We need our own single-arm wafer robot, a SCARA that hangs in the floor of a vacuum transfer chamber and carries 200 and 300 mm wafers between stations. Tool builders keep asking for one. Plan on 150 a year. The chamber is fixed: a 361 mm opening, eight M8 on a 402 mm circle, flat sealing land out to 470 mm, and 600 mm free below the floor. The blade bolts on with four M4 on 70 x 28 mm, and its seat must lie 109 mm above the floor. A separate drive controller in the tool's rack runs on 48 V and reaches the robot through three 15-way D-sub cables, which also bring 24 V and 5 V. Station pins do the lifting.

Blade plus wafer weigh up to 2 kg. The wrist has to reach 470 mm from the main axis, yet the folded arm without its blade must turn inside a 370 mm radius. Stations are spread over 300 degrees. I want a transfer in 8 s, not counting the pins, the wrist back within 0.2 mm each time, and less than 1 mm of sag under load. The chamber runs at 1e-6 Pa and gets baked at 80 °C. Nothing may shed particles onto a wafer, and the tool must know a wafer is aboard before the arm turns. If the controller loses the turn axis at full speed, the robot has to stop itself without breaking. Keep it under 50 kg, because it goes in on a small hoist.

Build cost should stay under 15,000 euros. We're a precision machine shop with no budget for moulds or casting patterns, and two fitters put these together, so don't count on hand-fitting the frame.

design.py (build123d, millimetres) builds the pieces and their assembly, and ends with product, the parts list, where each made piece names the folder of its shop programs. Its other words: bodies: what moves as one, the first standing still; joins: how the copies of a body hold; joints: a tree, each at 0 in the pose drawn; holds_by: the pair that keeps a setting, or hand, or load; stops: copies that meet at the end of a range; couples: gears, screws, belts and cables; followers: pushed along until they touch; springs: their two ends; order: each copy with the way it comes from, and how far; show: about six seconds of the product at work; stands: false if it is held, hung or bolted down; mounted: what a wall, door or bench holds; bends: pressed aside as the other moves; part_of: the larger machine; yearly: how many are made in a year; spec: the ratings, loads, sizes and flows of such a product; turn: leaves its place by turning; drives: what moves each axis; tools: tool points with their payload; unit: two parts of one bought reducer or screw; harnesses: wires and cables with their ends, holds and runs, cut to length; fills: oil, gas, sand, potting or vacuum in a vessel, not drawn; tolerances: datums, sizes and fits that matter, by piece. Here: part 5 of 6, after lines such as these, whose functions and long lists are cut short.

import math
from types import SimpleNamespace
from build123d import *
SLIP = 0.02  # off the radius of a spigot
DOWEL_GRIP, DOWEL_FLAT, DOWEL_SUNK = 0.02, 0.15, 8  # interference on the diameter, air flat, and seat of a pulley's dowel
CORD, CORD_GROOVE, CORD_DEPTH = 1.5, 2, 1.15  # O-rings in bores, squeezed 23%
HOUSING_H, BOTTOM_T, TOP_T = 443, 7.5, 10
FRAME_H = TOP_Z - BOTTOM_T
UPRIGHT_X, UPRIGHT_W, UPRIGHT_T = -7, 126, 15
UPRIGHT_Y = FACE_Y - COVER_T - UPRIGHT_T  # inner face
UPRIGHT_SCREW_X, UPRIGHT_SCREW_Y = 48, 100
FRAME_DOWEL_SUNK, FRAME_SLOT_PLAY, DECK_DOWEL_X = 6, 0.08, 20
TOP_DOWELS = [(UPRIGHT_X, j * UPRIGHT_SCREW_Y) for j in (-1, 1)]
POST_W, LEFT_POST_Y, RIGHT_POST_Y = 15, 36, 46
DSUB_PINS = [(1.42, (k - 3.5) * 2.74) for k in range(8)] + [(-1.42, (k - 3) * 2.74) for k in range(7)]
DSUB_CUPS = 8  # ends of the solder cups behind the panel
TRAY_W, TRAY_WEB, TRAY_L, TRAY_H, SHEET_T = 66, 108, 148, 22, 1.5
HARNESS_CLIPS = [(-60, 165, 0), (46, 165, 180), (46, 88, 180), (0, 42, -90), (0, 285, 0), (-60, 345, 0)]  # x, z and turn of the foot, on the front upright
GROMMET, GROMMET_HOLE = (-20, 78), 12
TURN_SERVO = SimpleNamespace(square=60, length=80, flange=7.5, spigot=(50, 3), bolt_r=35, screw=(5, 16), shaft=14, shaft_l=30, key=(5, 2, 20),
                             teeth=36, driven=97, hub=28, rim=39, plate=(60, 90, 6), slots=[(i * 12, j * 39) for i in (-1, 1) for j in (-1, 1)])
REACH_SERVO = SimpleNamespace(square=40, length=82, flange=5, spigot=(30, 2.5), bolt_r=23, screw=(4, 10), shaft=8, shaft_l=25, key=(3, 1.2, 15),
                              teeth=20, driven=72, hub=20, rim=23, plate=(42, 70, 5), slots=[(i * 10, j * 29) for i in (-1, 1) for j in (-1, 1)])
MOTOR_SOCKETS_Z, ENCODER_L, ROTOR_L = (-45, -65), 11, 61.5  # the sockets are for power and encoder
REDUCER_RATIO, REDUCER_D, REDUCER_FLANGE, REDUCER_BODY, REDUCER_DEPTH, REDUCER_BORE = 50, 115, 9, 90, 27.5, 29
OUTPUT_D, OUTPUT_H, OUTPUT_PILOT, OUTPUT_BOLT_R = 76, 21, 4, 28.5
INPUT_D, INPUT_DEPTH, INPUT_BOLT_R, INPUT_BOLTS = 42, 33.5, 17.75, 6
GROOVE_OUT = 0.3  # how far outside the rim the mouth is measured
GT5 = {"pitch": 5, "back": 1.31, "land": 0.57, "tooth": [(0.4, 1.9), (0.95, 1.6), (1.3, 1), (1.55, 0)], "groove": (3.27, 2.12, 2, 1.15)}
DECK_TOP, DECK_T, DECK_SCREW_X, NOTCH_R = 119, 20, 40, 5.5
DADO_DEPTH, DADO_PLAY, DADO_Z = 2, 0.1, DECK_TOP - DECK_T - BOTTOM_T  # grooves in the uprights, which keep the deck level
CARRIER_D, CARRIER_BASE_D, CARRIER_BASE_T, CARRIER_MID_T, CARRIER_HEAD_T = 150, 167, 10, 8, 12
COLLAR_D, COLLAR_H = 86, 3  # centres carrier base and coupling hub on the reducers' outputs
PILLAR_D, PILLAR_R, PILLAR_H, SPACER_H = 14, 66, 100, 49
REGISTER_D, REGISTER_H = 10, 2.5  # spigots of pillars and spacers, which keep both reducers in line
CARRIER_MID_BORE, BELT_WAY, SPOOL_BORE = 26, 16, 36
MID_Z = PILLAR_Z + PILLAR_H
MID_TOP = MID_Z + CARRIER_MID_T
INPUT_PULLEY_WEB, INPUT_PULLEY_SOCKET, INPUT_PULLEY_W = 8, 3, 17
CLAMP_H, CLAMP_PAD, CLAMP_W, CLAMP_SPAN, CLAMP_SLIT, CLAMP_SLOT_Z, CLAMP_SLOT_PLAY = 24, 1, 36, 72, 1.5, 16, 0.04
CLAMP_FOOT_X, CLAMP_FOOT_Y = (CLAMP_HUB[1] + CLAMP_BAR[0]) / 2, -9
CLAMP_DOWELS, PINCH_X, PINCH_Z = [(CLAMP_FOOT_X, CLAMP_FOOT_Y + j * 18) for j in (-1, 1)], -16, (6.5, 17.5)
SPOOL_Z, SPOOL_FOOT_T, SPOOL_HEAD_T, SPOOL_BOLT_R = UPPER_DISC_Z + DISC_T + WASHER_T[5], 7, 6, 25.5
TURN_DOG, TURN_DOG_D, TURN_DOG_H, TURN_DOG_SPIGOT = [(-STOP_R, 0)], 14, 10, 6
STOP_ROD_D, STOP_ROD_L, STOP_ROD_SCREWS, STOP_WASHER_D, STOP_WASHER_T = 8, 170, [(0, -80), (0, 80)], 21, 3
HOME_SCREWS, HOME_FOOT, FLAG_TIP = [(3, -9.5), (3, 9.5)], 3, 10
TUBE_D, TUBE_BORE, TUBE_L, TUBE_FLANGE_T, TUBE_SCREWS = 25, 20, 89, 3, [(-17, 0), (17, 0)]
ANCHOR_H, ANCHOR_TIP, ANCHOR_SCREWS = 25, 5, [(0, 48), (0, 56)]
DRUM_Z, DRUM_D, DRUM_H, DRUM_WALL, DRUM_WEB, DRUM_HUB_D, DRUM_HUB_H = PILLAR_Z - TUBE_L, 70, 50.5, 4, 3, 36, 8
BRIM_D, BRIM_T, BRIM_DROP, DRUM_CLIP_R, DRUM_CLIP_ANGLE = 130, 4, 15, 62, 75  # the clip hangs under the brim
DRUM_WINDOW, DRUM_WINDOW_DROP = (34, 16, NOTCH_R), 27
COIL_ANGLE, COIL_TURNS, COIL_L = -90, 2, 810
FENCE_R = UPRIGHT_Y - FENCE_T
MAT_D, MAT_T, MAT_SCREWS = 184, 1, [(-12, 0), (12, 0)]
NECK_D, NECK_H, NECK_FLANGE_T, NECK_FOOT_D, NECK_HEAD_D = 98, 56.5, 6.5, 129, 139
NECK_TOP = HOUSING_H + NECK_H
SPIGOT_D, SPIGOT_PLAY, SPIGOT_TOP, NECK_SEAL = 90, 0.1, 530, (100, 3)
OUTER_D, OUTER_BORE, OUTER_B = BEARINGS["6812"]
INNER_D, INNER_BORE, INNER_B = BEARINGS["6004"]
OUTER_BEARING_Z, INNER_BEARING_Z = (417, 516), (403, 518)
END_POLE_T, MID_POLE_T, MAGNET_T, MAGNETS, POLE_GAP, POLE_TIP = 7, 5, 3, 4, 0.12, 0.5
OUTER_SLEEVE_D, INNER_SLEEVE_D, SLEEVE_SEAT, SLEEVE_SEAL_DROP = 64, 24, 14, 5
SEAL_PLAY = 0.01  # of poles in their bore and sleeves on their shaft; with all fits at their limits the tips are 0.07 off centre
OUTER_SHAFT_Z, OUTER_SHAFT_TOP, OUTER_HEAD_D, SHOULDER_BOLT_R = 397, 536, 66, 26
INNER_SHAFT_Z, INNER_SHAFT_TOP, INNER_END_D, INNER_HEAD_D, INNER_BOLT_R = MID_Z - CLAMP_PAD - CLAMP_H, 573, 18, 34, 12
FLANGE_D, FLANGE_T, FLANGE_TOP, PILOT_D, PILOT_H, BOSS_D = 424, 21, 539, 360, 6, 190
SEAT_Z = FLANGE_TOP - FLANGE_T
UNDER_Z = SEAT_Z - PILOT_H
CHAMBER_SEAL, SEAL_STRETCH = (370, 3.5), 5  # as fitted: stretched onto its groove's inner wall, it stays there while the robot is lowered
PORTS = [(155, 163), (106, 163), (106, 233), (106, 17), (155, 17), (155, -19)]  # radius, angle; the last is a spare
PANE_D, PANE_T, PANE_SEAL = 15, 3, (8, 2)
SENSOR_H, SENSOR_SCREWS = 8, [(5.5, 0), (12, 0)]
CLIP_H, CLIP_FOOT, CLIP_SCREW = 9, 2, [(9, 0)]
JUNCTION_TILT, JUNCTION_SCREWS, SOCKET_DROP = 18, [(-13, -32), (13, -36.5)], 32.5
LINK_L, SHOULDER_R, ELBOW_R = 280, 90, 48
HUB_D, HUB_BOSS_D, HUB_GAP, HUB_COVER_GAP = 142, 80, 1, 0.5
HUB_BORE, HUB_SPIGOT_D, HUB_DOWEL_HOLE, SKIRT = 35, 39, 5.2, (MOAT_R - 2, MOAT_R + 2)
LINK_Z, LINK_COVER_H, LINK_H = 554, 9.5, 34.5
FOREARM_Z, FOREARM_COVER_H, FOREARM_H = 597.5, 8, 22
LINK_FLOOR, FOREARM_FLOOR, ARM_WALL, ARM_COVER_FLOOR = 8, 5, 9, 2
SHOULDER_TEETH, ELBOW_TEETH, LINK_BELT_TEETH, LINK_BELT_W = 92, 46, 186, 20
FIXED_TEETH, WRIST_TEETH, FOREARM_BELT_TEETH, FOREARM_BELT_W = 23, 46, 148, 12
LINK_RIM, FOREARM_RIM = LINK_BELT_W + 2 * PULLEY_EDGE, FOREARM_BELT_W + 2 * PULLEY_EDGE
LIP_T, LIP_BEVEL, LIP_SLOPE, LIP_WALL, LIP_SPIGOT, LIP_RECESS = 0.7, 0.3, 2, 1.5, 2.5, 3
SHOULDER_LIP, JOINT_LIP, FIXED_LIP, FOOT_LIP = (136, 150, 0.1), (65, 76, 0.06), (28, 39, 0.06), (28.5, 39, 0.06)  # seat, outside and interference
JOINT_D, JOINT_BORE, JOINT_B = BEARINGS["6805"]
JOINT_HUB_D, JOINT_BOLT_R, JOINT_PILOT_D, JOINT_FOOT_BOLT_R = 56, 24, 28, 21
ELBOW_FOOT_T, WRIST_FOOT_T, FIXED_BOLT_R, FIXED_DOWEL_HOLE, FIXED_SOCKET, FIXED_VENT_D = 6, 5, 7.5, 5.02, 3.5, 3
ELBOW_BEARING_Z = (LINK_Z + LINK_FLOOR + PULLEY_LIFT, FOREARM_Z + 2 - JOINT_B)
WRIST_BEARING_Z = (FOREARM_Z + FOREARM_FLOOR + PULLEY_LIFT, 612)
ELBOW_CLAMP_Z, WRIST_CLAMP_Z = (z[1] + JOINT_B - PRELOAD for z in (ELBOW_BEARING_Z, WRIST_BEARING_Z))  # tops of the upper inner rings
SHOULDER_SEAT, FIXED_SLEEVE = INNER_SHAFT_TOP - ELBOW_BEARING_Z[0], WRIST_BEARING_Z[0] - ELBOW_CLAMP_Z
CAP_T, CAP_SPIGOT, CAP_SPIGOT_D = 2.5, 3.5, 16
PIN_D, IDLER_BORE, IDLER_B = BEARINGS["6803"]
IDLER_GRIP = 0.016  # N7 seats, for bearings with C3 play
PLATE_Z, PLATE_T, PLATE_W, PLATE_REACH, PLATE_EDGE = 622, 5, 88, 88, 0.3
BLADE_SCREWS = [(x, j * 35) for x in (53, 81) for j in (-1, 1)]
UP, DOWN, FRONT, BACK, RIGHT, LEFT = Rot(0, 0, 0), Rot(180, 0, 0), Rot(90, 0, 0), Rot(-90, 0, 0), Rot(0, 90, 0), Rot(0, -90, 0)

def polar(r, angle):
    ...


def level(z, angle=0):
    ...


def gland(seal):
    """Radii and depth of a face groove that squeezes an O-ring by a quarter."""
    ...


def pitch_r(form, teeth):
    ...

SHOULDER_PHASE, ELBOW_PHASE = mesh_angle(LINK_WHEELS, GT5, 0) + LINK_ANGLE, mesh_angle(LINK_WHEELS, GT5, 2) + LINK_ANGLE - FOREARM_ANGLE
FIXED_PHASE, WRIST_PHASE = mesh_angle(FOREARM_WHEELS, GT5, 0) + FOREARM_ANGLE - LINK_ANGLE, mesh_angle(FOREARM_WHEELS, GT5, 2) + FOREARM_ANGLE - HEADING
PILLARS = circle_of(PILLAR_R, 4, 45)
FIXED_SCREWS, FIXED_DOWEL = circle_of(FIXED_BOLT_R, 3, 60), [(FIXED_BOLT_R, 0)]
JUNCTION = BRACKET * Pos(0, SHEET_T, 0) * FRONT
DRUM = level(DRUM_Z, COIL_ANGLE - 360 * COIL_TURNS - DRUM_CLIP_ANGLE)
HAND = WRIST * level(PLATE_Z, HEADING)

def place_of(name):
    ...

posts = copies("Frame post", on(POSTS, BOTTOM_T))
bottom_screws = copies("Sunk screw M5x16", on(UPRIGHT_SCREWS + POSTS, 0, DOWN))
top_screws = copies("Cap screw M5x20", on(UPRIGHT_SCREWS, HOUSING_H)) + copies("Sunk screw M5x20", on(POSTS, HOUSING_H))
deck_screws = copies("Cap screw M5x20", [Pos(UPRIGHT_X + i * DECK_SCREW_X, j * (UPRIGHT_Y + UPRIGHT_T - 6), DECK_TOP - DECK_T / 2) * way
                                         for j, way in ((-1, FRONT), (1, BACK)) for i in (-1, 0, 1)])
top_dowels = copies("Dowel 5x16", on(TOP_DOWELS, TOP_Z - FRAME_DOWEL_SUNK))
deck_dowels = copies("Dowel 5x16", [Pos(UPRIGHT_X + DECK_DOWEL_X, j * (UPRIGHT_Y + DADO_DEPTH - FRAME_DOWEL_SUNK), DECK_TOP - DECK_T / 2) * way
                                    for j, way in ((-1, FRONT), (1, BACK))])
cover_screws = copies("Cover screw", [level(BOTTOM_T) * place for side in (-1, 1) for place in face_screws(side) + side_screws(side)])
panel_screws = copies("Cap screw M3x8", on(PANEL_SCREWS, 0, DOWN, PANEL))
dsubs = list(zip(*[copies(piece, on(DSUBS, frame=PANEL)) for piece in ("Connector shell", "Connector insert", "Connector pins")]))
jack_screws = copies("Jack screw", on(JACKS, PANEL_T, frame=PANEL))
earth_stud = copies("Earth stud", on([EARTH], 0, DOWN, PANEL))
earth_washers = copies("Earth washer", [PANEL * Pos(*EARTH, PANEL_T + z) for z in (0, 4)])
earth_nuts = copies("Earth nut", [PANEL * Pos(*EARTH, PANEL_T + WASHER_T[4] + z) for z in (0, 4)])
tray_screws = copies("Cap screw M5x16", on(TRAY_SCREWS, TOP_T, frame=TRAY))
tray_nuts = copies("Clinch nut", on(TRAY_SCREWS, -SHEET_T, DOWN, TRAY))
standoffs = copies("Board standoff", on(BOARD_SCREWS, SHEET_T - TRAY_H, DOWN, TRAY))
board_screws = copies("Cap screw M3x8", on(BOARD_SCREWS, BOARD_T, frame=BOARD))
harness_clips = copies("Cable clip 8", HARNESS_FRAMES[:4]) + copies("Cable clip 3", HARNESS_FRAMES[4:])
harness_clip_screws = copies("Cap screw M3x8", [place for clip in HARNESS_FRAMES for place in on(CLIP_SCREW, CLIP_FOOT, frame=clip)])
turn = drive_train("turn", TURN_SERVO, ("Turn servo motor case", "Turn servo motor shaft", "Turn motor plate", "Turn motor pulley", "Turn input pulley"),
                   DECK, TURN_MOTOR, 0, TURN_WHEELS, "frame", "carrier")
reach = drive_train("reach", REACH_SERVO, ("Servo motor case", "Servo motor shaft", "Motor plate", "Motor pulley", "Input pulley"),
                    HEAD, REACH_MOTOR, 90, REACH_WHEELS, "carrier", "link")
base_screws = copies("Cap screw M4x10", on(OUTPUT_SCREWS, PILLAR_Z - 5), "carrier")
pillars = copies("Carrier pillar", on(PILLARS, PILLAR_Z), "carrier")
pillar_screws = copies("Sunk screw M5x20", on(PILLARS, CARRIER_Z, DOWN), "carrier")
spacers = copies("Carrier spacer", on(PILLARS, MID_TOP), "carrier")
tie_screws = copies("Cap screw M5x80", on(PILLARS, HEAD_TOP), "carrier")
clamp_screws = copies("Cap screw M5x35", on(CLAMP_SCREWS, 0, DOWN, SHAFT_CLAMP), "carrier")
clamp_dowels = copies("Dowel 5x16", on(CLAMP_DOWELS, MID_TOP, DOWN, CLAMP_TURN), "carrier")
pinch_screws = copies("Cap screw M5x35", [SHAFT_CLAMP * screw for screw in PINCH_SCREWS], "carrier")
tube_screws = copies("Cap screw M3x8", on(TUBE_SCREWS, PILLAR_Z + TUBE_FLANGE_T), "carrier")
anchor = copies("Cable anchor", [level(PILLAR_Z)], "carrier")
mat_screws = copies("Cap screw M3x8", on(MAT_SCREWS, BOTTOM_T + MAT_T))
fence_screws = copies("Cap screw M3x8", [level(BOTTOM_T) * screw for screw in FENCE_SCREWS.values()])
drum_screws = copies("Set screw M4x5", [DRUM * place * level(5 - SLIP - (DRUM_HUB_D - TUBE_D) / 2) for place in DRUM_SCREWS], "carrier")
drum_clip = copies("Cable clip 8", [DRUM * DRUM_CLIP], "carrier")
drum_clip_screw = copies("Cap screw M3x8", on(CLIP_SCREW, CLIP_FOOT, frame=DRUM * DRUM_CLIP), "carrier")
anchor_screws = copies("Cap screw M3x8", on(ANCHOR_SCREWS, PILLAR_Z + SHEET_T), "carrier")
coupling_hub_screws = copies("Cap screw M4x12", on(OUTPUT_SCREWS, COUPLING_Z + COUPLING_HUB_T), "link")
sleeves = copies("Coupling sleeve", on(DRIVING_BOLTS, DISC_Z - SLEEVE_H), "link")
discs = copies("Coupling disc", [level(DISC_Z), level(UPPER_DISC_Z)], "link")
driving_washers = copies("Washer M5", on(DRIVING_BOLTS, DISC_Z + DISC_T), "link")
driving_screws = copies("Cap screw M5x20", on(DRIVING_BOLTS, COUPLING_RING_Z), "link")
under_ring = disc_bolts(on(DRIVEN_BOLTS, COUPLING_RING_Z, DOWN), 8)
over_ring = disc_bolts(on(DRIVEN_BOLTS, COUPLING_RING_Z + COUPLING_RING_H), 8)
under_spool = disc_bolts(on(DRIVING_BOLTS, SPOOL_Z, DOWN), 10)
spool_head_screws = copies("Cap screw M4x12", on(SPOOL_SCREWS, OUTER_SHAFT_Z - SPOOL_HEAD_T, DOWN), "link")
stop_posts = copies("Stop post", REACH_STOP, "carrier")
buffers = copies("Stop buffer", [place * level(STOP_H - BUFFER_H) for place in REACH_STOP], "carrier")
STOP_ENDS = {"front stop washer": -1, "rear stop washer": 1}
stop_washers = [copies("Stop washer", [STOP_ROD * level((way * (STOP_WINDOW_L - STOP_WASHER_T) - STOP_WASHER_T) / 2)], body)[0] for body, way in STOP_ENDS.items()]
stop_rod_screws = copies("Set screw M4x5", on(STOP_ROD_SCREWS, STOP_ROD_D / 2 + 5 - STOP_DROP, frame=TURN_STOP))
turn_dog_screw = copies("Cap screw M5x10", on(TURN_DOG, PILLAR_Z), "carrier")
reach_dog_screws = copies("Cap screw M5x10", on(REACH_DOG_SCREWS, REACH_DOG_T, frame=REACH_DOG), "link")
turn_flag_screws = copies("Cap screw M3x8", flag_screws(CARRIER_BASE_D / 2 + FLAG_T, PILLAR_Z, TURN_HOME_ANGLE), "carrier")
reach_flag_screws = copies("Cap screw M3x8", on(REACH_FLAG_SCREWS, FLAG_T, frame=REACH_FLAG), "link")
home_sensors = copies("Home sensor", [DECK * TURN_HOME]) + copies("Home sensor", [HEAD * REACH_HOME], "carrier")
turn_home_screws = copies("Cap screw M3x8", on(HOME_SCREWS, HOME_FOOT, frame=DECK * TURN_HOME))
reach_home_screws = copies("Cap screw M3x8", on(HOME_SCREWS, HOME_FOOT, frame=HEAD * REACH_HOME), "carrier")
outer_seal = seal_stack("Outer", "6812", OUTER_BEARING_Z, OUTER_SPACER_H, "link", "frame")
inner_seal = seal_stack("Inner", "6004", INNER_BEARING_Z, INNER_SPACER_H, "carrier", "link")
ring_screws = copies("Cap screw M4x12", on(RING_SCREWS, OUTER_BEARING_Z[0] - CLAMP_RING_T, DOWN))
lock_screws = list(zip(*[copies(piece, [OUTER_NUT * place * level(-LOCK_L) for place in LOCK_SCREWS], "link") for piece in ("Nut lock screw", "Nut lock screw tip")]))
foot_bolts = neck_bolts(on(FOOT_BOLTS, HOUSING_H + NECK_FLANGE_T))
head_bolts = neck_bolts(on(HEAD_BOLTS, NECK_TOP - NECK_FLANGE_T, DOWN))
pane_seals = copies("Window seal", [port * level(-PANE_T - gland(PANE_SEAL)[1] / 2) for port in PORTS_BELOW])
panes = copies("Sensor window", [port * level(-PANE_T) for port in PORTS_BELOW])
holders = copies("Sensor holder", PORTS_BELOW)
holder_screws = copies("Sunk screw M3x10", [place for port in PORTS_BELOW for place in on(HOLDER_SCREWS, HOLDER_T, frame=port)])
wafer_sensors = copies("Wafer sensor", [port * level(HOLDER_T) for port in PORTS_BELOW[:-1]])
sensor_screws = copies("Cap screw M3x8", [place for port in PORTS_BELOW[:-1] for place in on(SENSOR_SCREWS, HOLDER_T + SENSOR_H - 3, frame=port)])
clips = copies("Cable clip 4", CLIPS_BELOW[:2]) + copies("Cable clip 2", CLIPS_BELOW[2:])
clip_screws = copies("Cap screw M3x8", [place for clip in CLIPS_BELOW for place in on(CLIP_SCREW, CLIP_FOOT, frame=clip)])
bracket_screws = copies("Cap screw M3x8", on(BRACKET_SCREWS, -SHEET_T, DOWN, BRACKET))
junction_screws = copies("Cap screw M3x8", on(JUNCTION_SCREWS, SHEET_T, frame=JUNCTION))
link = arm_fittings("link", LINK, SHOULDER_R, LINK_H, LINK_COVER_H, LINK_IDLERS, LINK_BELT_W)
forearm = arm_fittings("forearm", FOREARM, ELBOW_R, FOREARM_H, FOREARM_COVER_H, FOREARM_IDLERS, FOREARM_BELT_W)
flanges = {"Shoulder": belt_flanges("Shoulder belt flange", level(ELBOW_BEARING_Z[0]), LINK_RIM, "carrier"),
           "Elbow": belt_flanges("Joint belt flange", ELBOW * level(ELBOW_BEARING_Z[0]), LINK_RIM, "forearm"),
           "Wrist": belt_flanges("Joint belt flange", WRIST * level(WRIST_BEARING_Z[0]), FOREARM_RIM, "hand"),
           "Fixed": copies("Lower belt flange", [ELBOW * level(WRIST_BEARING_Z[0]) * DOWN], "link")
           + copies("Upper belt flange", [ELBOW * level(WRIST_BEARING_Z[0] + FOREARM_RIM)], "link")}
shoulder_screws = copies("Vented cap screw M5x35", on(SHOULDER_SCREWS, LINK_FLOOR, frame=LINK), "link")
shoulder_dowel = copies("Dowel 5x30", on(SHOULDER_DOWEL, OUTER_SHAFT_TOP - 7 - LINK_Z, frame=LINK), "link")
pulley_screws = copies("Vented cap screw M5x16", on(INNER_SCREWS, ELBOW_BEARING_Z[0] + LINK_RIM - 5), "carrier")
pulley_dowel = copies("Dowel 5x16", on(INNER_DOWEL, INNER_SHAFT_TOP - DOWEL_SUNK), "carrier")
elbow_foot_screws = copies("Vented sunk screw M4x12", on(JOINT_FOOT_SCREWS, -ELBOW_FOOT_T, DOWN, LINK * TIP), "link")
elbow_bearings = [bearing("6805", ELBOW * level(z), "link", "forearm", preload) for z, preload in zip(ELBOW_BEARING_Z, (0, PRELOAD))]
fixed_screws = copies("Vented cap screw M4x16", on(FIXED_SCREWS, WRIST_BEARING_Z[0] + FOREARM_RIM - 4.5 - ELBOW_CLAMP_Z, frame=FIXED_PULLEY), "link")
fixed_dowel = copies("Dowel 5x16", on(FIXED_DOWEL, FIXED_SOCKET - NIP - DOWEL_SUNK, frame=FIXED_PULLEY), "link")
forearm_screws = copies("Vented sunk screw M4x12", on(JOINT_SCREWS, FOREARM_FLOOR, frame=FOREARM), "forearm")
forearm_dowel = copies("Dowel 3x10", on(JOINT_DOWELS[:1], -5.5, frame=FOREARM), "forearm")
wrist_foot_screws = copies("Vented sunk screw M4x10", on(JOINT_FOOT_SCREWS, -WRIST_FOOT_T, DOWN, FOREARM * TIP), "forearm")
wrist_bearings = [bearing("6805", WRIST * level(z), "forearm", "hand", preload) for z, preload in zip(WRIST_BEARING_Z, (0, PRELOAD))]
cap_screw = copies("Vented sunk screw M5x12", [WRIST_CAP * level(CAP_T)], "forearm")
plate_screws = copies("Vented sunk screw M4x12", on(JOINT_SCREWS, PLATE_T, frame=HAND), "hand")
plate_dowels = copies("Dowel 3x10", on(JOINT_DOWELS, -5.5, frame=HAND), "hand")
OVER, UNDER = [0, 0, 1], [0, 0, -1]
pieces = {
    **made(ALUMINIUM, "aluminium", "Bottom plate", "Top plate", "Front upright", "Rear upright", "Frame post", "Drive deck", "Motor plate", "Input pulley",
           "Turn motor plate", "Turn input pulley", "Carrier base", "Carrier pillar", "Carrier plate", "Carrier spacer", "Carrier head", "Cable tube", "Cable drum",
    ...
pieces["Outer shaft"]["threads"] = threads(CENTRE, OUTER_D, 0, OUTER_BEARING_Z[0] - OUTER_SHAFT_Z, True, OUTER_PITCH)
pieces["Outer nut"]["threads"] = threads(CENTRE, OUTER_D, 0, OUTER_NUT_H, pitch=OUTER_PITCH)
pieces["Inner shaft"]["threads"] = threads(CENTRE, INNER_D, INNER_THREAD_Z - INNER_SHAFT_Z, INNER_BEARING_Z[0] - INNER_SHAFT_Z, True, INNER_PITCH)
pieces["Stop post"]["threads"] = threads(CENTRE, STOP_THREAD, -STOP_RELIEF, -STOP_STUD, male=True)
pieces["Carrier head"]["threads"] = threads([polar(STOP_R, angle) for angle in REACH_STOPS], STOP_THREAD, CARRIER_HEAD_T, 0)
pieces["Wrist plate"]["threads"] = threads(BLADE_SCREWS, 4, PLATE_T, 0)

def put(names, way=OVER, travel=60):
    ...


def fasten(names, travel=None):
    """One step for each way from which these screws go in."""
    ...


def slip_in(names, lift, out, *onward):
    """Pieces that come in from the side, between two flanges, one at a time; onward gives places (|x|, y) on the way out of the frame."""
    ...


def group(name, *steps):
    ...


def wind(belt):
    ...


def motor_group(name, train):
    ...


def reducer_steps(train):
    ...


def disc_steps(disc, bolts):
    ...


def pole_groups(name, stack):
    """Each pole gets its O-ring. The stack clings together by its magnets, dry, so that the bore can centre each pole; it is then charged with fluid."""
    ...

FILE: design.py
def shaft_steps(stack):
    """The upper bearing goes on warm, and the sleeve after it, over its O-ring."""
    return [put(part, UNDER, 320) for part in (stack["bearings"][0], stack["sleeve seal"], stack["sleeve"])]


def seal_steps(shaft, poles, stack):
    """All is loaded from the air side, against the lip at the vacuum end: first the shaft, with its upper bearing and sleeve.
    The bore guides the poles before their tips reach the sleeve, and the film that they leave on it is wiped off behind them."""
    return [put(part, UNDER, 320) for part in (f"@{shaft}", stack["spacers"][0], f"@{poles}", stack["spacers"][1], stack["bearings"][1])]


def pulley_group(name, *steps):
    lower, upper = flanges[name]
    return group(f"{name.lower()} pulley", {"put": [f"{name} pulley-1"]}, put(lower, UNDER, 20), put(upper, OVER, 30), *steps)


def belt_group(name, root, tip):
    """The belt is laid between the flanges of both pulleys, which then go into the link together."""
    return group(f"{name.lower()} drive", {"put": [f"@{root} pulley"]}, put(f"@{tip} pulley"), wind(f"{name} belt-1"))


def idler_steps(fittings):
    return [step for idler in fittings["idlers"] for step in (
        group(idler["body"], {"put": idler["roller"]}, put(idler["bearings"][0], UNDER, 15), put(idler["bearings"][1], OVER, 15), put(idler["pin"]),
              put(idler["spacer"], UNDER, 15)),
        put("@" + idler["body"]), *fasten(idler["screw"], 35))]


# The screws of frame and drives go in with medium thread lock; screws in vacuum are torqued dry
order = [
    # Turn drive on its deck
    motor_group("turn motor", turn),
    {"put": ["Drive deck-1"]}, *fasten(deck_dowels, 25), *reducer_steps(turn), put("@turn motor", [-1, 0, 0]), wind("Turn belt-1"), *fasten(turn["plate screws"]),
    group("stop spring", {"put": ["Turn stop buffer-1"]}, *[put(washer, [0, way, 0], 10) for washer, way in zip(stop_washers, STOP_ENDS.values())]),
    group("turn stop", {"put": ["Stop slider-1"]}, put("@stop spring", UNDER)),
    put("@turn stop"), put("Stop rod-1", [0, 1, 0], STOP_ROD_L + 10), *fasten(stop_rod_screws, 15), put(home_sensors[0]), *fasten(turn_home_screws),
    # Carrier with the reach drive
    group("carrier base", {"put": ["Carrier base-1"]}, put("Turn stop dog-1", UNDER), *fasten(turn_dog_screw), put(pillars), *fasten(pillar_screws),
          put("Turn flag-1", UNDER), *fasten(turn_flag_screws)),
    put("@carrier base"), *fasten(base_screws, 20), put("Cable tube-1", OVER, 200), *fasten(tube_screws),
    group("cable drum", {"put": ["Cable drum-1"]}, *fasten(drum_clip, 20), *fasten(drum_clip_screw)),
    put("@cable drum", UNDER), *fasten(drum_screws, 10), put(anchor, OVER, 120), *fasten(anchor_screws),
    motor_group("reach motor", reach),
    group("shaft clamp", {"put": ["Shaft clamp-1"]}, *fasten(pinch_screws)),
    group("carrier plate", {"put": ["Carrier plate-1"]}, put(clamp_dowels, UNDER), put("@shaft clamp", UNDER), *fasten(clamp_screws)),
    put("@carrier plate"), put("@reach motor", [1, 0, 0]), *fasten(reach["plate screws"]), put(spacers),
    group("carrier head", {"put": ["Carrier head-1"]}, put(stop_posts), *reducer_steps(reach), put(buffers), put(home_sensors[1]), *fasten(reach_home_screws)),
    put("@carrier head"), wind("Reach belt-1"), *fasten(tie_screws),
    put("Coupling hub-1"), *fasten(coupling_hub_screws), put("Reach stop dog-1"), *fasten(reach_dog_screws), put("Reach flag-1"), *fasten(reach_flag_screws),
    # Frame
    group("connectors", {"put": ["Connector panel-1"]}, *[put(dsub, [0, 1, 0], 20) for dsub in dsubs], *fasten(jack_screws), *fasten(earth_stud),
          *[put(name, [0, -1, 0], 20) for pair in zip(earth_washers, earth_nuts) for name in pair]),
    group("front upright", {"put": ["Front upright-1"]}, put("@connectors", [0, 1, 0]), *fasten(panel_screws),
          *fasten(harness_clips, 20), *fasten(harness_clip_screws)),
    put("@front upright", [0, -1, 0]), put("Rear upright-1", [0, 1, 0]), *fasten(deck_screws, 30), put(top_dowels), put("Cable fence-1", UNDER), *fasten(fence_screws),
    group("bottom plate", {"put": ["Bottom plate-1"]}, put("Cable mat-1"), *fasten(mat_screws)),
    put("@bottom plate", UNDER), put(posts, OVER, 450), *fasten(bottom_screws),
    group("board tray", {"put": ["Board tray-1"]}, put(tray_nuts, UNDER, 30), put(standoffs, OVER, 40), put("Sensor board-1", UNDER), *fasten(board_screws)),
    group("top plate", {"put": ["Top plate-1"]}, put("@board tray", UNDER), *fasten(tray_screws), put("Grommet-1")),
    # Grooves and dowels set the frame as its pieces are made. A dial on the turning carrier then has to find the top plate's bore within 0.3 of the axis
    put("@top plate"), *fasten(top_screws),
    # Seal unit; the clamp ring bears on the bearing stack alone, and its screws take 1 N m, crosswise; the outer nut takes 40 N m, the inner 12
    *pole_groups("inner poles", inner_seal), *pole_groups("outer poles", outer_seal),
    group("inner shaft", {"put": ["Inner shaft-1"]}, put(pulley_dowel), *shaft_steps(inner_seal)),
    group("shafts", {"put": ["Outer shaft-1"]}, put(shoulder_dowel), *shaft_steps(outer_seal),
          *seal_steps("inner shaft", "inner poles", inner_seal), put("Inner nut-1", UNDER, 200)),
    group("seal unit", {"put": ["Neck-1"]}, *seal_steps("shafts", "outer poles", outer_seal), put("Clamp ring-1", UNDER, 200), *fasten(ring_screws),
          put("Outer nut-1", UNDER, 200), *[put(screw, list(Plane(place_of(screw[0])).z_dir), 20) for screw in lock_screws],
          put("Wave washer-1", UNDER, 200), put("Drive spool-1", UNDER, 200), *fasten(spool_head_screws, 45),
          *disc_steps(discs[1], under_spool), put("Shaft key-1", [-1, 0, 0], 20), put("Neck plate-1", [0, -1, 0], 40)),
    # The coupling and the shaft clamp's leaves take up to 0.4 between the neck's axis and the reducers', with under 50 N. The pinch screws are drawn tight last
    group("coupling ring", {"put": ["Coupling ring-1"]}, *disc_steps(discs[0], under_ring)),
    put(sleeves, OVER, 120), put("@coupling ring", OVER, 120), put(driving_washers), *fasten(driving_screws, 40), put(over_ring[0]),
    put("@seal unit", OVER, 230), *slip_in(sum(foot_bolts, ()), 22, 190),
    *slip_in(over_ring[1] + over_ring[2], 17, 60, (80, 0), (190, 0)),
    # Chamber flange
    group("junction", {"put": ["Plug bracket-1"]}, put(["Junction case-1", "Junction socket-1"], [0, 1, 0], 30), *fasten(junction_screws)),
    group("flange", {"put": ["Chamber flange-1"]}, put(pane_seals, UNDER), put(panes, UNDER), put(holders, UNDER), *fasten(holder_screws),
          put(wafer_sensors, UNDER), *fasten(sensor_screws, 15), put(clips, UNDER), *fasten(clip_screws), put("@junction", UNDER), *fasten(bracket_screws),
          put("Chamber seal-1", UNDER)),
    put("Neck seal-1", OVER, 100), put("@flange", OVER, 130), *slip_in(sum(head_bolts[1:4], ()), 21, 230),
    *slip_in(sum(head_bolts[:1] + head_bolts[4:], ()), 21, 75, (75, -230)), put("Junction plug-1", [1, 0, 0], 20),
    # Lower link
    pulley_group("Shoulder"), pulley_group("Elbow", put(elbow_bearings[0], UNDER), put("Elbow spacer-1"), put(elbow_bearings[1]), put(forearm_dowel)),
    belt_group("Link", "shoulder", "elbow"),
    group("lower link", {"put": ["Lower link-1"]}, put("Elbow post-1", UNDER), *fasten(elbow_foot_screws), put(fixed_dowel),
          put("Link cover-1", UNDER), *fasten(link["cover screws"])),
    put("Shoulder hub-1"), put("@lower link"), *fasten(shoulder_screws, 70), put("@link drive"), *fasten(pulley_screws, 30),
    *idler_steps(link), put("Elbow lid-1"), put("Link lid-1"), *fasten(link["lid screws"]),
    # Forearm and wrist. With the arm out and the long lids off, the idlers are set until the hand points along its line of reach
    pulley_group("Fixed"), pulley_group("Wrist", put(wrist_bearings[0], UNDER), put("Wrist spacer-1"), put(wrist_bearings[1]), put(plate_dowels)),
    belt_group("Forearm", "fixed", "wrist"),
    group("forearm", {"put": ["Forearm-1"]}, put("Wrist shaft-1", UNDER), *fasten(wrist_foot_screws), put("Forearm cover-1", UNDER), *fasten(forearm["cover screws"])),
    put("@forearm"), *fasten(forearm_screws, 35), put("@forearm drive"), *fasten(fixed_screws, 30), put("Wrist cap-1"), *fasten(cap_screw),
    *idler_steps(forearm), put("Wrist lid-1"), put("Forearm lid-1"), *fasten(forearm["lid screws"]), put("Wrist plate-1"), *fasten(plate_screws),
    # Covers
    put("Front cover-1", [0, -1, 0], 130), put("Rear cover-1", [0, 1, 0], 130), *fasten(cover_screws), put("Rating plate-1", [0, -1, 0]),
]


def plane_face(x, z, place, **more):
    return {"at": [x, 0, z], "place": place, **more}


def round_face(d, z, size, centre=(0, 0), **more):
    return {"at": [*centre, z], "d": d, "size": size, **more}


def drawing(seat_face, register, *features):
    return {"general": "ISO 2768-mK", "datums": [list(point) for point in (seat_face, register) if point], "features": list(features)}


def timed(sheet, datum):
    return {**sheet, "datums": sheet["datums"] + [list(datum)]}


def registers(z):
    return [round_face(REGISTER_D, z, "H7", point, position=0.05) for point in PILLARS]


def slot_flanks(x, y, z, play=FRAME_SLOT_PLAY, place=0.03):
    """Of a slot for a 5 mm dowel, which it holds along x."""
    return [{"at": [round(x + i * (5 + play) / 2, 3), y, z], "place": place} for i in (-1, 1)]


def upright_drawing(side):
    """The slot for the deck's dowel is the third datum."""
    middle, deck = side * UPRIGHT_T / 2, DADO_Z + DECK_T / 2
    flanks = slot_flanks(DECK_DOWEL_X, middle, deck)
    return timed(drawing((0, middle, 0), (0, 0, DADO_Z / 4), {"at": [DECK_DOWEL_X, middle, FRAME_H], "place": 0.05},
                         {"at": [DECK_SCREW_X / 2, side * DADO_DEPTH / 2, DADO_Z], "place": 0.05}, {"at": [-DECK_DOWEL_X, side * DADO_DEPTH, deck], "place": 0.03},
                         round_face(5 - DOWEL_GRIP, FRAME_H - 3, "H7", (0, side * (UPRIGHT_SCREW_Y - UPRIGHT_Y)), position=0.1), flanks[1]), flanks[0]["at"])


def deck_edges():
    edge, x = UPRIGHT_Y + DADO_DEPTH, UPRIGHT_X + DECK_DOWEL_X
    return [feature for j in (-1, 1) for feature in ({"at": [-x, j * edge, DECK_T / 2], "place": 0.03},
                                                     round_face(5 - DOWEL_GRIP, DECK_T / 2, "H7", (x, j * (edge - 3)), position=0.1))]


def motor_plate_drawing(servo):
    d, t = servo.spigot[0], servo.plate[2]
    return drawing((d / 2 + 2, 0, 0), (d / 2, 0, t / 2), round_face(d, t / 2, "H7"))


def pillar_drawing(height):
    shoulder, spigot = (PILLAR_D + REGISTER_D) / 4, REGISTER_D - 2 * SLIP
    return drawing((shoulder, 0, 0), (spigot / 2, 0, -1), plane_face(shoulder, height, 0.015), round_face(spigot, -1, "h7"), round_face(spigot, height + 1, "h7"))


def shaft_drawing(d, bearings, width, base, head_d, top, *features):
    """The ground seats are the datum axis; the shoulder over the upper one is the seat."""
    low, high = (z + width / 2 - base for z in bearings)
    return drawing((d / 2 + 2, 0, high + width / 2), (d / 2, 0, high), *[round_face(d, z, "js5", position=0.015, ra=0.4) for z in (low, high)],
                   round_face(d - 2 * CORD_DEPTH, bearings[1] - SLEEVE_SEAL_DROP - base, "h8", ra=0.8),
                   round_face(head_d, top - base - 2, "h7", position=0.06), {"at": [0, head_d / 2 - 1, top - base], "place": 0.05}, *features)


def sleeve_drawing(shaft, outside):
    bore = shaft + SEAL_PLAY
    return drawing(((bore + outside) / 4, 0, 0), (bore / 2, 0, SLEEVE_SEAT), round_face(bore, SLEEVE_SEAT, "H6", ra=0.4),
                   round_face(outside, SLEEVE_SEAT, "h5", position=0.01, ra=0.4))


def spigot_drawing(bore, shoulder, z):
    """A piece that seats on its shoulder and is centred in that bore by its spigot, at the height z."""
    d = bore - 2 * SLIP
    return drawing((bore / 2 + 1, 0, shoulder), (d / 2, 0, z), round_face(d, z, "h7"))


def socket_drawing(d, floor, z, *features):
    """A piece that seats on the floor of its socket and is centred by the wall, at the height z."""
    return drawing((0, d / 2 - 1, floor), (0, d / 2, z), round_face(d, z, "H7"), *features)


def pole_drawing(sleeve, bore, t):
    rim = bore - SEAL_PLAY
    return drawing((rim / 2 - 2, 0, 0), (rim / 2, 0, 1), round_face(rim, 1, "h5"), round_face(rim - 2 * CORD_DEPTH, t / 2, "h8", ra=0.8),
                   round_face(sleeve + 2 * POLE_GAP, POLE_TIP / 2, "H6", position=0.01))


def link_drawing(bore, floor):
    return drawing((LINK_L / 4, 0, 0), (bore / 2, 0, floor / 2), round_face(bore, floor / 2, "H7"), round_face(JOINT_PILOT_D, floor / 2, "H7", (LINK_L, 0), position=0.05))


def cut_teeth(teeth, phase, z):
    """The tips, and both flanks of the first groove, from which the wire steps round."""
    tip, (mouth, bottom, depth, _) = pitch_r(GT5, teeth) - GT5["land"], GT5["groove"]
    flanks = [level(z, phase) * Pos(tip + (GROOVE_OUT - depth) / 2, j * (mouth + bottom) / 4, 0) for j in (-1, 1)]
    return [round_face(round(2 * tip, 3), z, "js7", position=0.03), *[{"at": [round(v, 3) for v in flank.position], "place": 0.015} for flank in flanks]]


def pulley_drawing(top, rim, teeth, phase):
    """The dowel is the third datum: the teeth are timed to it."""
    sheet = drawing((JOINT_BORE / 2 + 2, 0, top), (JOINT_BORE / 2, 0, top - 2), *[round_face(JOINT_BORE, z, "H7", ra=0.8) for z in (JOINT_B / 2, top - 2)],
                    *[round_face(JOINT_LIP[0], z, "JS7") for z in (1, rim - 1)], *cut_teeth(teeth, phase, rim / 2))
    return timed(sheet, (JOINT_BOLT_R, (3 - DOWEL_GRIP) / 2, top - 2))


def flange_drawing(seat_d, outside, grip, way=1):
    """Way is 1 for a spigot, and -1 for a collar."""
    d, z = seat_d + way * grip, -way * LIP_SPIGOT / 2
    return drawing((outside / 2 - LIP_SLOPE - 1, 0, 0), (d / 2, 0, z), round_face(d, z, "js7" if way > 0 else "JS7"))


def idler_drawing(belt_w):
    bore = IDLER_BORE - IDLER_GRIP
    return drawing((bore / 2 + 2, 0, 0), (bore / 2, 0, IDLER_B / 2), *[round_face(bore, z, "js7", ra=0.8) for z in (IDLER_B / 2, belt_w - 2)])


def post_drawing(floor, *features):
    pilot = JOINT_PILOT_D - SLIP
    return drawing((JOINT_HUB_D / 2 - 1, 0, 0), (pilot / 2, 0, floor / 2), round_face(pilot, floor / 2, "h7"), round_face(JOINT_D, floor + JOINT_B, "h6", ra=0.8),
                   *features)


tolerances = {
    "Front upright": upright_drawing(-1), "Rear upright": upright_drawing(1),
    "Frame post": drawing((POST_W / 3, 0, 0), None, plane_face(POST_W / 3, FRAME_H, 0.05)),
    "Top plate": drawing((NECK_D / 2 + 2, 0, TOP_T), (NECK_D / 2, 0, TOP_T / 2), round_face(NECK_D, TOP_T / 2, "H7"),
                         round_face(5 + SLIP, TOP_T / 2, "H7", TOP_DOWELS[0], position=0.05), *slot_flanks(*TOP_DOWELS[1], TOP_T / 2)),
    **{name: drawing((REDUCER_BODY / 2 + 2, 0, t), (REDUCER_BODY / 2, 0, t / 2), round_face(REDUCER_BODY, t / 2, "H7"), *more)
       for name, t, more in (("Drive deck", DECK_T, deck_edges()), ("Carrier head", CARRIER_HEAD_T, registers(REGISTER_H / 2)))},
    "Turn motor plate": motor_plate_drawing(TURN_SERVO), "Motor plate": motor_plate_drawing(REACH_SERVO),
    "Carrier base": socket_drawing(OUTPUT_D, 0, -COLLAR_H / 2, *registers(CARRIER_BASE_T - REGISTER_H / 2), round_face(REGISTER_D, TURN_DOG_SPIGOT / 2, "H7", *TURN_DOG)),
    "Coupling hub": socket_drawing(OUTPUT_D, 0, -COLLAR_H / 2), "Input pulley": socket_drawing(INPUT_D, 0, INPUT_PULLEY_SOCKET / 2),
    "Turn input pulley": socket_drawing(INPUT_D, 0, INPUT_PULLEY_SOCKET / 2),
    "Turn stop dog": spigot_drawing(REGISTER_D, 0, TURN_DOG_SPIGOT / 2), "Wrist cap": spigot_drawing(CAP_SPIGOT_D, 0, -CAP_SPIGOT / 2),
    "Drive spool": spigot_drawing(INNER_BORE, OUTER_SHAFT_Z - SPOOL_Z, OUTER_SHAFT_Z - SPOOL_Z + 2),
    "Cable tube": spigot_drawing(TUBE_D, 0, DRUM_HUB_H / 2 - TUBE_L),
    "Cable drum": drawing((TUBE_D / 2 + 2, 0, DRUM_HUB_H), (TUBE_D / 2, 0, DRUM_HUB_H / 2), round_face(TUBE_D, 1, "H7")),
    "Shoulder hub": socket_drawing(OUTER_HEAD_D + 2 * SLIP, 0, -2, round_face(HUB_SPIGOT_D - 2 * SLIP, LINK_Z - OUTER_SHAFT_TOP + 1, "h7", position=0.03),
                                   plane_face(HUB_D / 2 - 2, FLANGE_TOP + HUB_GAP - OUTER_SHAFT_TOP, 0.05), plane_face(HUB_BOSS_D / 2 - 2, LINK_Z - OUTER_SHAFT_TOP, 0.05)),
    "Shoulder pulley": timed(socket_drawing(INNER_HEAD_D + 2 * SLIP, SHOULDER_SEAT, SHOULDER_SEAT - 1, *cut_teeth(SHOULDER_TEETH, SHOULDER_PHASE, LINK_RIM / 2),
                                            *[round_face(SHOULDER_LIP[0], z, "JS7") for z in (2, LINK_RIM - 2)]),
                             (INNER_BOLT_R, (5 + SLIP) / 2, SHOULDER_SEAT + 3)),
    "Fixed pulley": timed(socket_drawing(JOINT_D + 2 * SLIP, FIXED_SOCKET, FIXED_SOCKET / 2, *cut_teeth(FIXED_TEETH, FIXED_PHASE, FIXED_SLEEVE + FOREARM_RIM / 2),
                                         round_face(FIXED_DOWEL_HOLE, FIXED_SOCKET + 3, "H7", *FIXED_DOWEL, position=0.03),
                                         round_face(FOOT_LIP[0], FIXED_SLEEVE - 2, "js7"), round_face(FIXED_LIP[0], FIXED_SLEEVE + FOREARM_RIM - 2, "JS7")),
                          (FIXED_BOLT_R, FIXED_DOWEL_HOLE / 2, FIXED_SOCKET + 3)),
    "Shoulder belt flange": flange_drawing(*SHOULDER_LIP), "Joint belt flange": flange_drawing(*JOINT_LIP),
    "Upper belt flange": flange_drawing(*FIXED_LIP), "Lower belt flange": flange_drawing(*FOOT_LIP, -1),
    "Carrier plate": drawing((-CARRIER_D / 3, 0, 0), (-CARRIER_MID_BORE / 2, 0, CARRIER_MID_T / 2), *registers(CARRIER_MID_T / 2),
                             *[round_face(5 - DOWEL_GRIP, CARRIER_MID_T / 2, "H7", (-x, -y), position=0.05) for x, y in CLAMP_DOWELS]),
    "Carrier pillar": pillar_drawing(PILLAR_H), "Carrier spacer": pillar_drawing(SPACER_H),
    "Shaft clamp": drawing((CLAMP_FOOT_X, CLAMP_FOOT_Y, CLAMP_H + CLAMP_PAD), (0, INNER_END_D / 2, CLAMP_H / 2), round_face(INNER_END_D, CLAMP_H / 2, "H7"),
                           round_face(5 + SLIP, CLAMP_H - 3, "H7", CLAMP_DOWELS[0], position=0.05), *slot_flanks(*CLAMP_DOWELS[1], CLAMP_H - 3, CLAMP_SLOT_PLAY, 0.012)),
    "Neck": drawing((NECK_D / 2 + 2, 0, 0), (OUTER_BORE / 2, 0, 0), round_face(OUTER_BORE, 0, "H6", ra=0.4), round_face(NECK_D - 2 * SLIP, -TOP_T / 2, "h7", position=0.03),
                    round_face(SPIGOT_D - 2 * SPIGOT_PLAY, NECK_H + TOP_T, "h8"), plane_face(NECK_HEAD_D / 2 - 2, NECK_H, 0.03),
                    plane_face(OUTER_BORE / 2 - 1, OUTER_BEARING_Z[1] + OUTER_B - HOUSING_H, 0.05),
                    plane_face(sum(gland(NECK_SEAL)[0]) / 2, NECK_H - gland(NECK_SEAL)[1], 0.03, ra=0.8)),

    "Chamber flange": drawing((sum(gland(NECK_SEAL)[0]) / 2, 0, 0), (SPIGOT_D / 2, 0, TOP_T), round_face(SPIGOT_D, TOP_T, "H7"),
                              plane_face(sum(gland(NECK_SEAL)[0]) / 2, 0, 0.05, ra=0.8), plane_face(FLANGE_D / 2 - 2, SEAT_Z - NECK_TOP, 0.05),
                              plane_face(sum(gland(CHAMBER_SEAL)[0]) / 2, SEAT_Z - NECK_TOP + gland(CHAMBER_SEAL)[1], 0.05, ra=0.8),
                              plane_face(HUB_D / 2 - 2, FLANGE_TOP - NECK_TOP, 0.05), plane_face(PILOT_D / 2 - 5, UNDER_Z - NECK_TOP, 0.03),
                              *[{"at": [*polar(r + sum(gland(PANE_SEAL)[0]) / 2, angle), UNDER_Z - NECK_TOP + PANE_T + gland(PANE_SEAL)[1]], "place": 0.03, "ra": 0.8}
                                for r, angle in PORTS]),
    "Outer shaft": shaft_drawing(OUTER_D, OUTER_BEARING_Z, OUTER_B, OUTER_SHAFT_Z, OUTER_HEAD_D, OUTER_SHAFT_TOP,
                                 round_face(INNER_BORE, INNER_BEARING_Z[1] - OUTER_SHAFT_Z, "H6", position=0.01, ra=0.4)),
    "Inner shaft": shaft_drawing(INNER_D, INNER_BEARING_Z, INNER_B, INNER_SHAFT_Z, INNER_HEAD_D, INNER_SHAFT_TOP,
                                 round_face(INNER_END_D, CLAMP_H, "h6", position=0.02)),
    "Outer sleeve": sleeve_drawing(OUTER_D, OUTER_SLEEVE_D), "Inner sleeve": sleeve_drawing(INNER_D, INNER_SLEEVE_D),
    **{f"{side} {kind} pole": pole_drawing(*sizes, t) for side, sizes in (("Outer", (OUTER_SLEEVE_D, OUTER_BORE)), ("Inner", (INNER_SLEEVE_D, INNER_BORE)))
       for kind, t in (("end", END_POLE_T), ("middle", MID_POLE_T))},
    "Lower link": link_drawing(HUB_SPIGOT_D, LINK_FLOOR), "Forearm": link_drawing(JOINT_BORE, FOREARM_FLOOR),
    "Elbow pulley": pulley_drawing(FOREARM_Z - ELBOW_BEARING_Z[0], LINK_RIM, ELBOW_TEETH, ELBOW_PHASE),
    "Wrist pulley": pulley_drawing(PLATE_Z - WRIST_BEARING_Z[0], FOREARM_RIM, WRIST_TEETH, WRIST_PHASE),
    "Link idler": idler_drawing(LINK_BELT_W), "Forearm idler": idler_drawing(FOREARM_BELT_W),
    "Elbow post": post_drawing(LINK_FLOOR, round_face(5 - DOWEL_GRIP, ELBOW_CLAMP_Z - LINK_Z, "H7", *FIXED_DOWEL, position=0.03)),
    "Wrist shaft": post_drawing(FOREARM_FLOOR, round_face(CAP_SPIGOT_D, WRIST_CLAMP_Z - CAP_SPIGOT - FOREARM_Z, "H8")),
}


def hinge(name, stands_on, moves, place=UP, **more):
    return {"name": name, "type": "hinge", "on": stands_on, "moves": moves, "at": list(place.position), "axis": OVER, **more}


def ones(*names):
    return [f"{name}-1" for name in names]


ELBOW_RATIO, WRIST_RATIO = -SHOULDER_TEETH / ELBOW_TEETH, -FIXED_TEETH / WRIST_TEETH
IN_VACUUM = ones("Chamber flange", "Neck", "Outer shaft", "Inner shaft", "Shoulder hub", "Lower link", "Link cover", "Link lid", "Elbow lid",
                 "Forearm", "Forearm cover", "Forearm lid", "Wrist lid", "Wrist plate")

# Supplies, from the separate controller, which fuses them and limits the motors' currents:
#   left D-sub: turn servo, 48 V, 5.5 A a phase on two pins each; its encoder, 5 V 0.15 A; its home switch, 24 V 15 mA; both screens on pin 15 (harness Turn)
#   right D-sub: the same, with 2.8 A a phase, for the reach servo and home switch, which ride on the carrier (harness Reach)
#   middle D-sub: 24 V 0.3 A to the sensor board, its five optocoupler outputs and their common (harness Board); the board feeds the junction (harness Junction),
#   and that the five wafer sensors, 20 mA each (harness Wafer sensors)
#   earth stud: the frame. Emergency stop and interlocks are the host tool's, and cut the controller's drives.

def spot(place, x=0, y=0, z=0):
    return [round(v, 2) for v in (place * Pos(x, y, z)).position]


def toward(place, x, y, z):
    return [round(v, 4) for v in (place * Pos(x, y, z)).position - place.position]


def lead(name, at, out, place=None, by="lead"):
    place = place or place_of(name)
    return {"on": name, "by": by, "at": spot(place, *at), "out": toward(place, *out)}


def plugged(name, at, out, by):
    return {**lead(name, at, out, by=by), "row": toward(place_of(name), -out[1], out[0], 0)}


def clipped(name):
    return {"by": name, "at": spot(place_of(name), 0, 0, CLIP_H), "along": toward(place_of(name), 0, 1, 0)}


def tied(name):
    return {"tie": name, "at": spot(place_of(name), 0, 0, ANCHOR_H - SHEET_T / 2), "along": OVER}


def cups(index):
    """The wires are laid over from the cups, along the panel, to keep clear of the turning carrier."""
    name = dsubs[index][2]
    return {**lead(name, (0, 0, -DSUB_CUPS), [(-1, 0, -0.15), (0, 1, -0.15), (1, 0, -0.15)][index], by="solder"),
            "pins": {str(k + 1): spot(place_of(name), x, -y, -DSUB_CUPS) for k, (x, y) in enumerate(DSUB_PINS)}}


def board_socket(ref):
    return {"board": "Sensor board-1", "ref": ref}


def axis_ends(train, index, sensor, beside, strip, along):
    return {"panel": cups(index), "home": plugged(sensor, (6.5, 0, HOME_FOOT), (1, 0, 0), "JST GH 3"),
            "strip": {"on": beside, "by": "strip", "at": strip, "along": along},
            **{end: plugged(train["motor"][0], (0, train["servo"].square / 2 + 6, z), (0, 1, 0), plug)
               for end, z, plug in zip(("motor", "encoder"), MOTOR_SOCKETS_Z, ("Micro-Fit 2x4", "Micro-Fit 2x3"))}}


# Net, pin of the D-sub, colour and amps
ENCODER_CORES = (("+5V", 5, "orange", 0.15), ("encoder 0V", 12, "grey", 0.15), ("data+", 6, "yellow", 0.02), ("data-", 13, "violet", 0.02))
HOME_CORES, DRAIN = (("+24V", 7, "brown", 0.02), ("home", 8, "black", 0.01), ("0V", 14, "blue", 0.02)), ("screen", 15, "white", 0)


def axis_wires(axis, size, current):
    phases = [[f"{axis} {phase}", f"panel.{k + 1 + row}", f"motor.{2 * k + 1 + bool(row)}", f"{size} flex {colour}", current / 2]
              for k, (phase, colour) in enumerate(zip("UVW", ("red", "white", "black"))) for row in (0, 8)]
    tails = [[f"{axis} {net}", f"strip.{k + 1}", f"home.{k + 1}", f"AWG28 flex {colour}", amps] for k, (net, _, colour, amps) in enumerate(HOME_CORES)]
    return phases + [[f"{axis} earth", "panel.4", "motor.7", f"{size} flex green-yellow"]] + tails


def signal_cables(axis):
    """Encoder and home switch each have a screened cable; the home cable's jacket ends just short of its plug."""
    return [{"kind": kind, "d": d, "from": "panel", "to": end,
             "cores": [[f"{axis} {net}", str(pin), str(k + 1), colour, amps] for k, (net, pin, colour, amps) in enumerate((*cores, DRAIN))]}
            for end, kind, d, cores in (("encoder", "4x0.08 screened twisted pair robot cable", 3.8, ENCODER_CORES),
                                        ("strip", "3x0.08 screened robot cable", 3.4, HOME_CORES))]


def coil():
    """Its way at mid-range, clockwise by eighths of a turn: down from the fixed clip, inward on the mat, and up to the drum's clip."""
    steps, mat, outer, inner = 8 * COIL_TURNS, BOTTOM_T + MAT_T + 5, FENCE_R - 13, DRUM_CLIP_R
    first, last = HARNESS_CLIPS[3][1] - mat, DRUM_Z - BRIM_DROP - CLIP_H - mat
    return [[*polar(outer + (inner - outer) * k / steps, COIL_ANGLE - 45 * k), mat + max(first * (1 - k / 3), last * (1 - (steps - k) / 4), 0)] for k in range(1, steps)]


SENSOR_NETS = ["+24V_SENSORS", "GND"] + [f"WAFER{k + 1}" for k in range(len(wafer_sensors))]
HOST_NETS = ["+24V", "GND"] + [f"OUT{k + 1}" for k in range(len(wafer_sensors))] + ["OUT_COMMON"]
RISER = polar(PILLAR_R + PILLAR_D / 2 + 2, 225)  # where the reach home cable is tied to pillar and spacer
harnesses = [
    {"name": "Turn", "after": "Rear upright-1", "ends": axis_ends(turn, 0, home_sensors[0], "Drive deck-1", [-103, -60, 127], [-0.75, 0.6, -0.2]),
     "holds": {"clip": clipped(harness_clips[0]), "fork": {"at": [-82, -74, 135], "along": [-1, 0.5, -0.5]}},
     "runs": [["panel", 80, "clip", 42, "fork"], ["fork", 64, "motor"], ["fork", 120, [-118, -62, 124], [-138, -78, 148], "encoder"], ["fork", 27, "strip", 35, "home"]],
     "wires": axis_wires("turn", "AWG22", 5.5), "cables": signal_cables("turn")},
    {"name": "Reach", "after": "@bottom plate", "ends": axis_ends(reach, 2, home_sensors[1], spacers[2], [*RISER, MID_TOP + 32], OVER),
     "holds": {"high": clipped(harness_clips[1]), "low": clipped(harness_clips[2]), "fixed": clipped(harness_clips[3]), "drum": clipped(*drum_clip),
               "turning": tied(*anchor), "loop": {"tie": pillars[1], "at": [*polar(PILLAR_R - PILLAR_D / 2 - 2, 135), MID_Z - 42], "along": UNDER},
               "spacer": {"tie": spacers[2], "at": [*RISER, MID_TOP + 20], "along": OVER},
               "pillar": {"tie": pillars[2], "at": [*RISER, MID_Z - 25], "along": OVER}},
     "runs": [["panel", 74, "high", 78, "low", 75, "fixed"],
              {"via": ["fixed", COIL_L, *coil(), "drum", 235, spot(DRUM, DRUM_D / 2 - 2, 0, -DRUM_WINDOW_DROP), [0, 0, DRUM_Z + 10], "turning"], "cover": "braid"},
              ["turning", 55, "motor"], ["turning", 130, [-20, 26, 218], "loop", 95, [-35, 10, 187], "encoder"],
              ["turning", 120, "pillar", 54, "spacer", 12, "strip", 55, "home"]],
     "wires": axis_wires("reach", "AWG24", 2.8), "cables": signal_cables("reach")},
    {"name": "Board", "after": "@top plate", "ends": {"panel": cups(1), "board": board_socket("J1")},
     "holds": {"near": clipped(harness_clips[4]), "far": clipped(harness_clips[5])},
     "runs": [["panel", 63, "near", 92, "far", 105, "board"]],
     "wires": [[net, f"panel.{k + 1}", f"board.{k + 1}", f"AWG26 PTFE {colour}", 0.3 if k < 2 else 0.02]
               for k, (net, colour) in enumerate(zip(HOST_NETS, ("brown", "blue", "white", "yellow", "orange", "violet", "grey", "black")))]},
    {"name": "Junction", "after": "Junction plug-1",
     "ends": {"junction": {**lead("Junction socket-1", (17, -SOCKET_DROP, 9.5), (1, 0, 0), JUNCTION, "PicoBlade 7"), "drawn": "Junction plug-1", "row": [0, 1, 0]},
              "board": {**board_socket("J2"), "fitted_in_place": True}},
     "holds": {"grommet": {"by": "Grommet-1", "at": [*GROMMET, HOUSING_H - TOP_T / 2], "along": OVER}},
     "runs": [{"via": ["junction", 164, [-78, 1, 484], [-66, 7, 483], [-54, 22, 479], [-46, 38, 478], [-47, 50, 477], [-55, 58, 474], [-61, 63, 468],
                       [-62, 68, 460], [-57, 73, 454], [-47, 77, 453], [-30, 78, 456], "grommet"], "cover": "sleeve", "dressed": True},
              ["grommet", 150, [-75, 62, 375], "board"]],
     "wires": [[net, f"junction.{k + 1}", f"board.{k + 1}", "AWG26 PTFE black", 0.1 if k < 2 else 0.01] for k, net in enumerate(SENSOR_NETS)]},
    {"name": "Wafer sensors", "after": "Junction plug-1",
     "ends": {**{f"s{k + 1}": lead(name, (11, side * 5.5, SENSOR_H / 2), (0, side, 0)) for k, (name, side) in enumerate(zip(wafer_sensors, (-1, 1, 1, 1, 1)))},
              "junction": lead("Junction case-1", (8, -31, -13), UNDER, JUNCTION, "mould")},
     "holds": {**{f"c{k + 1}": clipped(name) for k, name in enumerate(clips)}, "fork": {"at": [-84, -8, 495], "along": [0, 1, 0]}},
     "runs": [["s5", 72, [148, 15, 496], "c3", 46, "c2"], ["s4", 75, "c2", 140, [*polar(102, 315), 502], [*polar(102, 290), 503], "c1"],
              ["c1", 145, [*polar(98, 245), 502], [*polar(90, 215), 496], "fork"], ["s3", 90, "fork"],
              ["s1", 55, "c4", 95, [-140, -25, 494], [-105, -28, 495], "fork"], ["fork", 70, [-86, 35, 488], "junction"], ["s2", 46, "junction"]],
     "cables": [{"kind": "3x0.08 sensor cable", "d": 2, "from": f"s{k + 1}", "to": "junction",
                 "cores": [[net, str(core + 1), str(3 * k + core + 1), colour, 0.02]
                           for core, (net, colour) in enumerate(zip(SENSOR_NETS[:2] + [signal], ("brown", "blue", "black")))]}
                for k, signal in enumerate(SENSOR_NETS[2:])]},
]

PEAK_TORQUE = {"turn": 25, "reach": 30}
PAYLOAD, BLADE_SEAT = 2, spot(HAND, sum(x for x, _ in BLADE_SCREWS) / len(BLADE_SCREWS), 0, PLATE_T)

product = {
    "name": "SCARA wafer handling clean robot, single arm, for vacuum",
    "yearly": 150,
    "pieces": pieces,
